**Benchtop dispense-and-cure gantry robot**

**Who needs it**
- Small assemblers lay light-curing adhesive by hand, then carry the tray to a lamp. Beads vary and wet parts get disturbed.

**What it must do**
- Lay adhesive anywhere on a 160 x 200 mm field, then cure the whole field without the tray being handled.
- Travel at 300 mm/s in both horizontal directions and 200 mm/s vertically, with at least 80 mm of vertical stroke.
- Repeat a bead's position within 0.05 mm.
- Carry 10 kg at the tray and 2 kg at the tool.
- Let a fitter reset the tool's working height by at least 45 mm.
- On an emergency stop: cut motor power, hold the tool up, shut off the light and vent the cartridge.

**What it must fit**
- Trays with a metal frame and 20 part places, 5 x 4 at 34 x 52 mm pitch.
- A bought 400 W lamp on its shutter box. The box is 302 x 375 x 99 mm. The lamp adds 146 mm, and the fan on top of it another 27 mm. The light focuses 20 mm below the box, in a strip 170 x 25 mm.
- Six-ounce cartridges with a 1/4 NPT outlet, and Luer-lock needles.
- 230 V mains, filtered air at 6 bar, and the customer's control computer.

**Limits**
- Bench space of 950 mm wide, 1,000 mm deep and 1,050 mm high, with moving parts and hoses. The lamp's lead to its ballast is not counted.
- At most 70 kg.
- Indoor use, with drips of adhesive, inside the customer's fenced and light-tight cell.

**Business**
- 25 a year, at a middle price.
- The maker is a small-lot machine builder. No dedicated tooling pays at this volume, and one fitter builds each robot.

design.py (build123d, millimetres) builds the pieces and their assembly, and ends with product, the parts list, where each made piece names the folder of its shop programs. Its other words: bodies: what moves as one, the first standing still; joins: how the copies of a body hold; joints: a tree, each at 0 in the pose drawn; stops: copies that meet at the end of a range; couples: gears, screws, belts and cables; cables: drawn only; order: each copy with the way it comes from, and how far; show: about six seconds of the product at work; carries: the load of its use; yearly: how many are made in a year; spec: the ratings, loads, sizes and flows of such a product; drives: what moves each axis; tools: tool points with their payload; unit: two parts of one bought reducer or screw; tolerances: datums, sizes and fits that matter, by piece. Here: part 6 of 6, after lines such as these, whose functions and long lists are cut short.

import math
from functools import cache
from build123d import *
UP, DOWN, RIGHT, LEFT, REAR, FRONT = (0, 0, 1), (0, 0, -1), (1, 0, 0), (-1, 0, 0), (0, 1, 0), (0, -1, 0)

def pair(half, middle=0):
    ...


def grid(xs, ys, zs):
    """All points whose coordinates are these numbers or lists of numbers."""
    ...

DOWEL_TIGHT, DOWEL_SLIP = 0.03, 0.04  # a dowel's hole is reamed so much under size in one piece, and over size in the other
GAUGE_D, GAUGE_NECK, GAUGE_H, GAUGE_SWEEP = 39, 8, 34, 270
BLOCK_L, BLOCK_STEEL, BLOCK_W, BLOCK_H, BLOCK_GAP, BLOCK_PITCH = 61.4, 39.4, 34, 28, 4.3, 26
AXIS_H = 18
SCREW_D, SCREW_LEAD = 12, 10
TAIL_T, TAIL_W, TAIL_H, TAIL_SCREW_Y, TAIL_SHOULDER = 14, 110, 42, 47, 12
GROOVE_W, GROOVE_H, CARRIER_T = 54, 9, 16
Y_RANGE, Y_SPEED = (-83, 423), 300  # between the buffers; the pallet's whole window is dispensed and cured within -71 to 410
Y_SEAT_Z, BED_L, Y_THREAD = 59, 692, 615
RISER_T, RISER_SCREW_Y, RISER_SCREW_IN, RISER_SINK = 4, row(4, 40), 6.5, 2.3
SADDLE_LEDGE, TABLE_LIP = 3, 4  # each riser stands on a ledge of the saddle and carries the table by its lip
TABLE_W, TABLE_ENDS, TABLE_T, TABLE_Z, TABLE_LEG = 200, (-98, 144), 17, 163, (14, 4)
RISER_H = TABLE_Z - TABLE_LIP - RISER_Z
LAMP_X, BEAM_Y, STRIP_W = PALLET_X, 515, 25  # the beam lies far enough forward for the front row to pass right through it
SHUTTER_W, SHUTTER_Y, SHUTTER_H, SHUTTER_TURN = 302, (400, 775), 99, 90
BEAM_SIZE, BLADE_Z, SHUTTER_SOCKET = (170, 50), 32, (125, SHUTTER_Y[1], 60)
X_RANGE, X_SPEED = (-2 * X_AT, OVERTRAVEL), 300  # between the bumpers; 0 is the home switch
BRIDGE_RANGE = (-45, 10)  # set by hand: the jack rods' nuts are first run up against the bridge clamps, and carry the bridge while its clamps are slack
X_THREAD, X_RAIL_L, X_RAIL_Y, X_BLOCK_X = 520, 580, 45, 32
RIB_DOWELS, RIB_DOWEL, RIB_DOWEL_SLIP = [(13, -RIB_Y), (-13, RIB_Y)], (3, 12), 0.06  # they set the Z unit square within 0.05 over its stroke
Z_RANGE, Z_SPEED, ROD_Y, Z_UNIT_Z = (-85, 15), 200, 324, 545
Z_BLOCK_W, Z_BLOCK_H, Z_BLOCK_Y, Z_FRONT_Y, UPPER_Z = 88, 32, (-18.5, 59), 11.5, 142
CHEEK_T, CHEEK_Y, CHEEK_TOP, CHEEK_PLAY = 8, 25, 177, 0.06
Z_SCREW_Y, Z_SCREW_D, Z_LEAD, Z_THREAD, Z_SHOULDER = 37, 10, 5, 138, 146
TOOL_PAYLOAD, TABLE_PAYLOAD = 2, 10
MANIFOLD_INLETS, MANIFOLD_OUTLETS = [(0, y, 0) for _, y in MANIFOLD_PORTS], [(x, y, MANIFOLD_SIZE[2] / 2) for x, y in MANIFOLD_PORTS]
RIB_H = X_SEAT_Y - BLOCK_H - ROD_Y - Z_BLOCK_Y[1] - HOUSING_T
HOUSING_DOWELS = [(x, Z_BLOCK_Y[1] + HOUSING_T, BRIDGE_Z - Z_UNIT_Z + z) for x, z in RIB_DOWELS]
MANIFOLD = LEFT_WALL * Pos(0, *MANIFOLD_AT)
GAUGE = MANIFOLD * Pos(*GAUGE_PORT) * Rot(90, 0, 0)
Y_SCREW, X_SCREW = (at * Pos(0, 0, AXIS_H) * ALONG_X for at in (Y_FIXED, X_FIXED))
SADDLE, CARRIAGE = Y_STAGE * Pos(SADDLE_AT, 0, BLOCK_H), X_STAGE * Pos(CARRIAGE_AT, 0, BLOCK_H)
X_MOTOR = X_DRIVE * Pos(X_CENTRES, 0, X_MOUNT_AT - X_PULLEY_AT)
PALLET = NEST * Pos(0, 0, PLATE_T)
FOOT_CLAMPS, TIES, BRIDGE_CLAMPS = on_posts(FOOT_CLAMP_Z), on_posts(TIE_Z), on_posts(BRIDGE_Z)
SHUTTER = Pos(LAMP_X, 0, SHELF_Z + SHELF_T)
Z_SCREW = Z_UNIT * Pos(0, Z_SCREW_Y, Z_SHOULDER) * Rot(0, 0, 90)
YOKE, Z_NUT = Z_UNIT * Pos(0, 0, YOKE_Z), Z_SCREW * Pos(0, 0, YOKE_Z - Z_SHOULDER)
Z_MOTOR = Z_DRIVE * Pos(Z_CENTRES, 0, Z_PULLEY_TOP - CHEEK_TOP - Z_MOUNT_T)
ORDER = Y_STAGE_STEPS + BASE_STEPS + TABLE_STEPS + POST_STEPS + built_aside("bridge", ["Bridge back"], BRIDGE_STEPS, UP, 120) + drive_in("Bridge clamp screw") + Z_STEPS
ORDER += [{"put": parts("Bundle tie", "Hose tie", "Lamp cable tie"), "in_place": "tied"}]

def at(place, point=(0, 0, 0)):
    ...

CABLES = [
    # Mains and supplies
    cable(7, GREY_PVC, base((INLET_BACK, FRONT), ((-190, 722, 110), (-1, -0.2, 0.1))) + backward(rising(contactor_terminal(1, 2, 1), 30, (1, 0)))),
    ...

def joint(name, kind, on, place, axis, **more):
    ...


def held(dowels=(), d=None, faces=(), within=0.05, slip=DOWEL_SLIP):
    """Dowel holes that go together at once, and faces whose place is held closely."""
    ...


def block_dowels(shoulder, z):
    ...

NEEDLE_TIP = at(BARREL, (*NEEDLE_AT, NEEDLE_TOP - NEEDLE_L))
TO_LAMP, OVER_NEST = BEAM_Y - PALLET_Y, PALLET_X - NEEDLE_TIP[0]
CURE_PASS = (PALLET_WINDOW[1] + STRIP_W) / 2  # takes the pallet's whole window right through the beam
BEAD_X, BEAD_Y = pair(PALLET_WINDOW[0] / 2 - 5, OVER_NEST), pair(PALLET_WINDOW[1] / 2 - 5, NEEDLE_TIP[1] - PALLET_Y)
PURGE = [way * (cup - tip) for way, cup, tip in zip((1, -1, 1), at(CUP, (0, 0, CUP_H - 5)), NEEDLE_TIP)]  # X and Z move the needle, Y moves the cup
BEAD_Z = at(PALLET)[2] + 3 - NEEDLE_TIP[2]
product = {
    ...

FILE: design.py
    "joints": [
        joint("Y table", "slide", "frame", SADDLE, REAR, range=list(Y_RANGE)),
        joint("Y screw", "hinge", "frame", Y_SCREW, REAR),
        joint("shutter", "hinge", "frame", SHUTTER * Pos(0, BEAM_Y, BLADE_Z), LEFT, range=[0, SHUTTER_TURN]),
        joint("gauge", "hinge", "frame", GAUGE * Pos(0, 0, GAUGE_H), REAR, range=[0, GAUGE_SWEEP], holds_by="load"),
        joint("bridge", "slide", "frame", BRIDGE_CLAMPS[1], UP, range=list(BRIDGE_RANGE), holds_by=["Post clamp-6", "Post-3"], comes_out=True),  # it is clamped to all four posts, and one is named
        joint("X carriage", "slide", "bridge", CARRIAGE, RIGHT, range=list(X_RANGE)),
        joint("X screw", "hinge", "bridge", X_SCREW, RIGHT),
        joint("X rotor", "hinge", "bridge", X_MOTOR, RIGHT),
        joint("Z frame", "slide", "X carriage", YOKE, UP, range=list(Z_RANGE)),
        joint("Z screw", "hinge", "X carriage", Z_SCREW, UP),
        joint("Z rotor", "hinge", "X carriage", Z_MOTOR, UP),
    ],
    "couples": [
        {"follows": "Y screw", "drive": "Y table", "ratio": -360 / SCREW_LEAD, "between": ["Y ball screw-1", "Y ball nut-1"], "unit": True},
        {"follows": "X screw", "drive": "X carriage", "ratio": -360 / SCREW_LEAD, "between": ["X ball screw-1", "X ball nut-1"], "unit": True},
        {"follows": "Z screw", "drive": "Z frame", "ratio": -360 / Z_LEAD, "between": ["Z ball screw-1", "Z ball nut-1"], "unit": True},
        {"follows": "X rotor", "drive": "X screw", "between": ["X pulley-2", "X pulley-1"], "belt": "X belt-1"},
        {"follows": "Z rotor", "drive": "Z screw", "between": ["Z motor pulley-1", "Z screw pulley-1"], "belt": "Z belt-1"},
    ],
    "stops": [  # the shutter's turn ends inside its solenoid
        {"joint": "Y table", "at": Y_RANGE[0], "between": ["Saddle-1", "Front buffer-1"]},
        {"joint": "Y table", "at": Y_RANGE[1], "between": ["Saddle-1", "Rear buffer-1"]},
        {"joint": "X carriage", "at": X_RANGE[0], "between": ["X carriage plate-1", "X bumper-1"]},
        {"joint": "X carriage", "at": X_RANGE[1], "between": ["X carriage plate-1", "X bumper-2"]},
        {"joint": "Z frame", "at": Z_RANGE[0], "between": ["Yoke-1", "Z buffer-1"]},
        {"joint": "Z frame", "at": Z_RANGE[1], "between": ["Yoke-1", "Z buffer-3"]},
    ],
    "drives": [  # rated: what the steppers give at full speed; peak: at a crawl
        {"joint": "Y table", "by": ["Y motor-1", "Y motor rotor-1"], "rated": 220, "peak": 500, "speed": Y_SPEED},
        {"joint": "X carriage", "by": ["X motor-1", "X motor rotor-1"], "rated": 210, "peak": 480, "speed": X_SPEED},
        {"joint": "Z frame", "by": ["Z motor-1", "Z motor rotor-1"], "rated": 125, "peak": 280, "speed": Z_SPEED, "brake": True},
        {"joint": "shutter", "by": ["Shutter solenoid-1", "Shutter blade-1"], "rated": 0.02, "peak": 0.04, "speed": 600},
    ],
    "tools": [
        {"on": "Needle-1", "at": NEEDLE_TIP, "payload_kg": TOOL_PAYLOAD},  # the payload hangs on the tool bracket, and is reckoned at the tip
        {"on": "Nest-1", "at": at(PALLET), "payload_kg": TABLE_PAYLOAD},
    ],
    "carries": [{"on": ["Nest-1"], "newtons": 10 * TABLE_PAYLOAD}],
    "cables": CABLES,
    "order": ORDER,
    "show": [
        {"move": {"X carriage": PURGE[0], "Y table": PURGE[1]}, "seconds": 0.4},
        {"move": {"Z frame": PURGE[2]}, "seconds": 0.3},
        {"move": {"Z frame": 0}, "seconds": 0.3},
        {"move": {"X carriage": BEAD_X[0], "Y table": BEAD_Y[0]}, "seconds": 1},
        {"move": {"Z frame": BEAD_Z}, "seconds": 0.3},
        {"move": {"X carriage": BEAD_X[1]}, "seconds": 0.6},
        {"move": {"Y table": BEAD_Y[1]}, "seconds": 0.8},
        {"move": {"X carriage": BEAD_X[0]}, "seconds": 0.6},
        {"move": {"Y table": BEAD_Y[0]}, "seconds": 0.8},
        {"move": {"Z frame": 0}, "seconds": 0.3},
        {"move": {"Y table": TO_LAMP - CURE_PASS, "X carriage": PURGE[0]}, "seconds": 1},
        {"move": {"shutter": SHUTTER_TURN}, "light": True, "seconds": 0.2},
        {"move": {"Y table": TO_LAMP + CURE_PASS}, "seconds": 1},
        {"move": {"shutter": 0}, "seconds": 0.2},
        {"move": {"Y table": PURGE[1]}, "seconds": 1.5},
    ],
    "tolerances": {
        "Bed": held(block_dowels(TAIL_SHOULDER + Y_THREAD, -3), 4 - DOWEL_TIGHT),
        "Bridge back": held(block_dowels(TAIL_SHOULDER + X_THREAD, -3), 4 - DOWEL_TIGHT),
        "Fixed block": held(block_dowels(0, 3), 4 + DOWEL_SLIP, [(0, 0, 0)]),
        "Nut bracket": held(faces=[(0, 0, BLOCK_H + GROOVE_H - AXIS_H)]),
        "Saddle": held(faces=[(0, 0, GROOVE_H), *grid(0, pair((TABLE_W + RISER_T) / 2), SADDLE_LEDGE)]),
        "Riser": held(faces=grid(RISER_T / 2, 0, (0, RISER_H)), within=0.02),
        "Table": held(faces=grid(pair((TABLE_W + RISER_T) / 2), 0, -TABLE_LIP), within=0.02),
        "X carriage plate": held([(x, y, RIB_H - 3) for x, y in RIB_DOWELS], RIB_DOWEL[0] - DOWEL_TIGHT, [(0, 0, GROOVE_H)], slip=RIB_DOWEL_SLIP),
        "Z housing": held([(x, y - 3, z) for x, y, z in HOUSING_DOWELS], RIB_DOWEL[0] + RIB_DOWEL_SLIP, grid(pair(Z_BLOCK_W / 2 + CHEEK_PLAY), 42, 80), 0.02, RIB_DOWEL_SLIP),
        **dict.fromkeys(("Lower block", "Upper block"), held(faces=grid(pair(Z_BLOCK_W / 2), 0, 5), within=0.02)),
        "together": [["Table", "Adapter plate"]],
    },
    "spec": {
        "grams": 55000,
        "volts": 230, "watts": 320,
        # Each air line runs on through hoses to the barrel's cap or the valve's pilot; only its way through the manifold is listed
        "flows": [{"of": "air", "bar": 6, "in": at(MANIFOLD, (3, y, 0)), "out": at(MANIFOLD, (x, y, z + 3)), "bore": 2.5} for x, y, z in MANIFOLD_OUTLETS],
    },
}
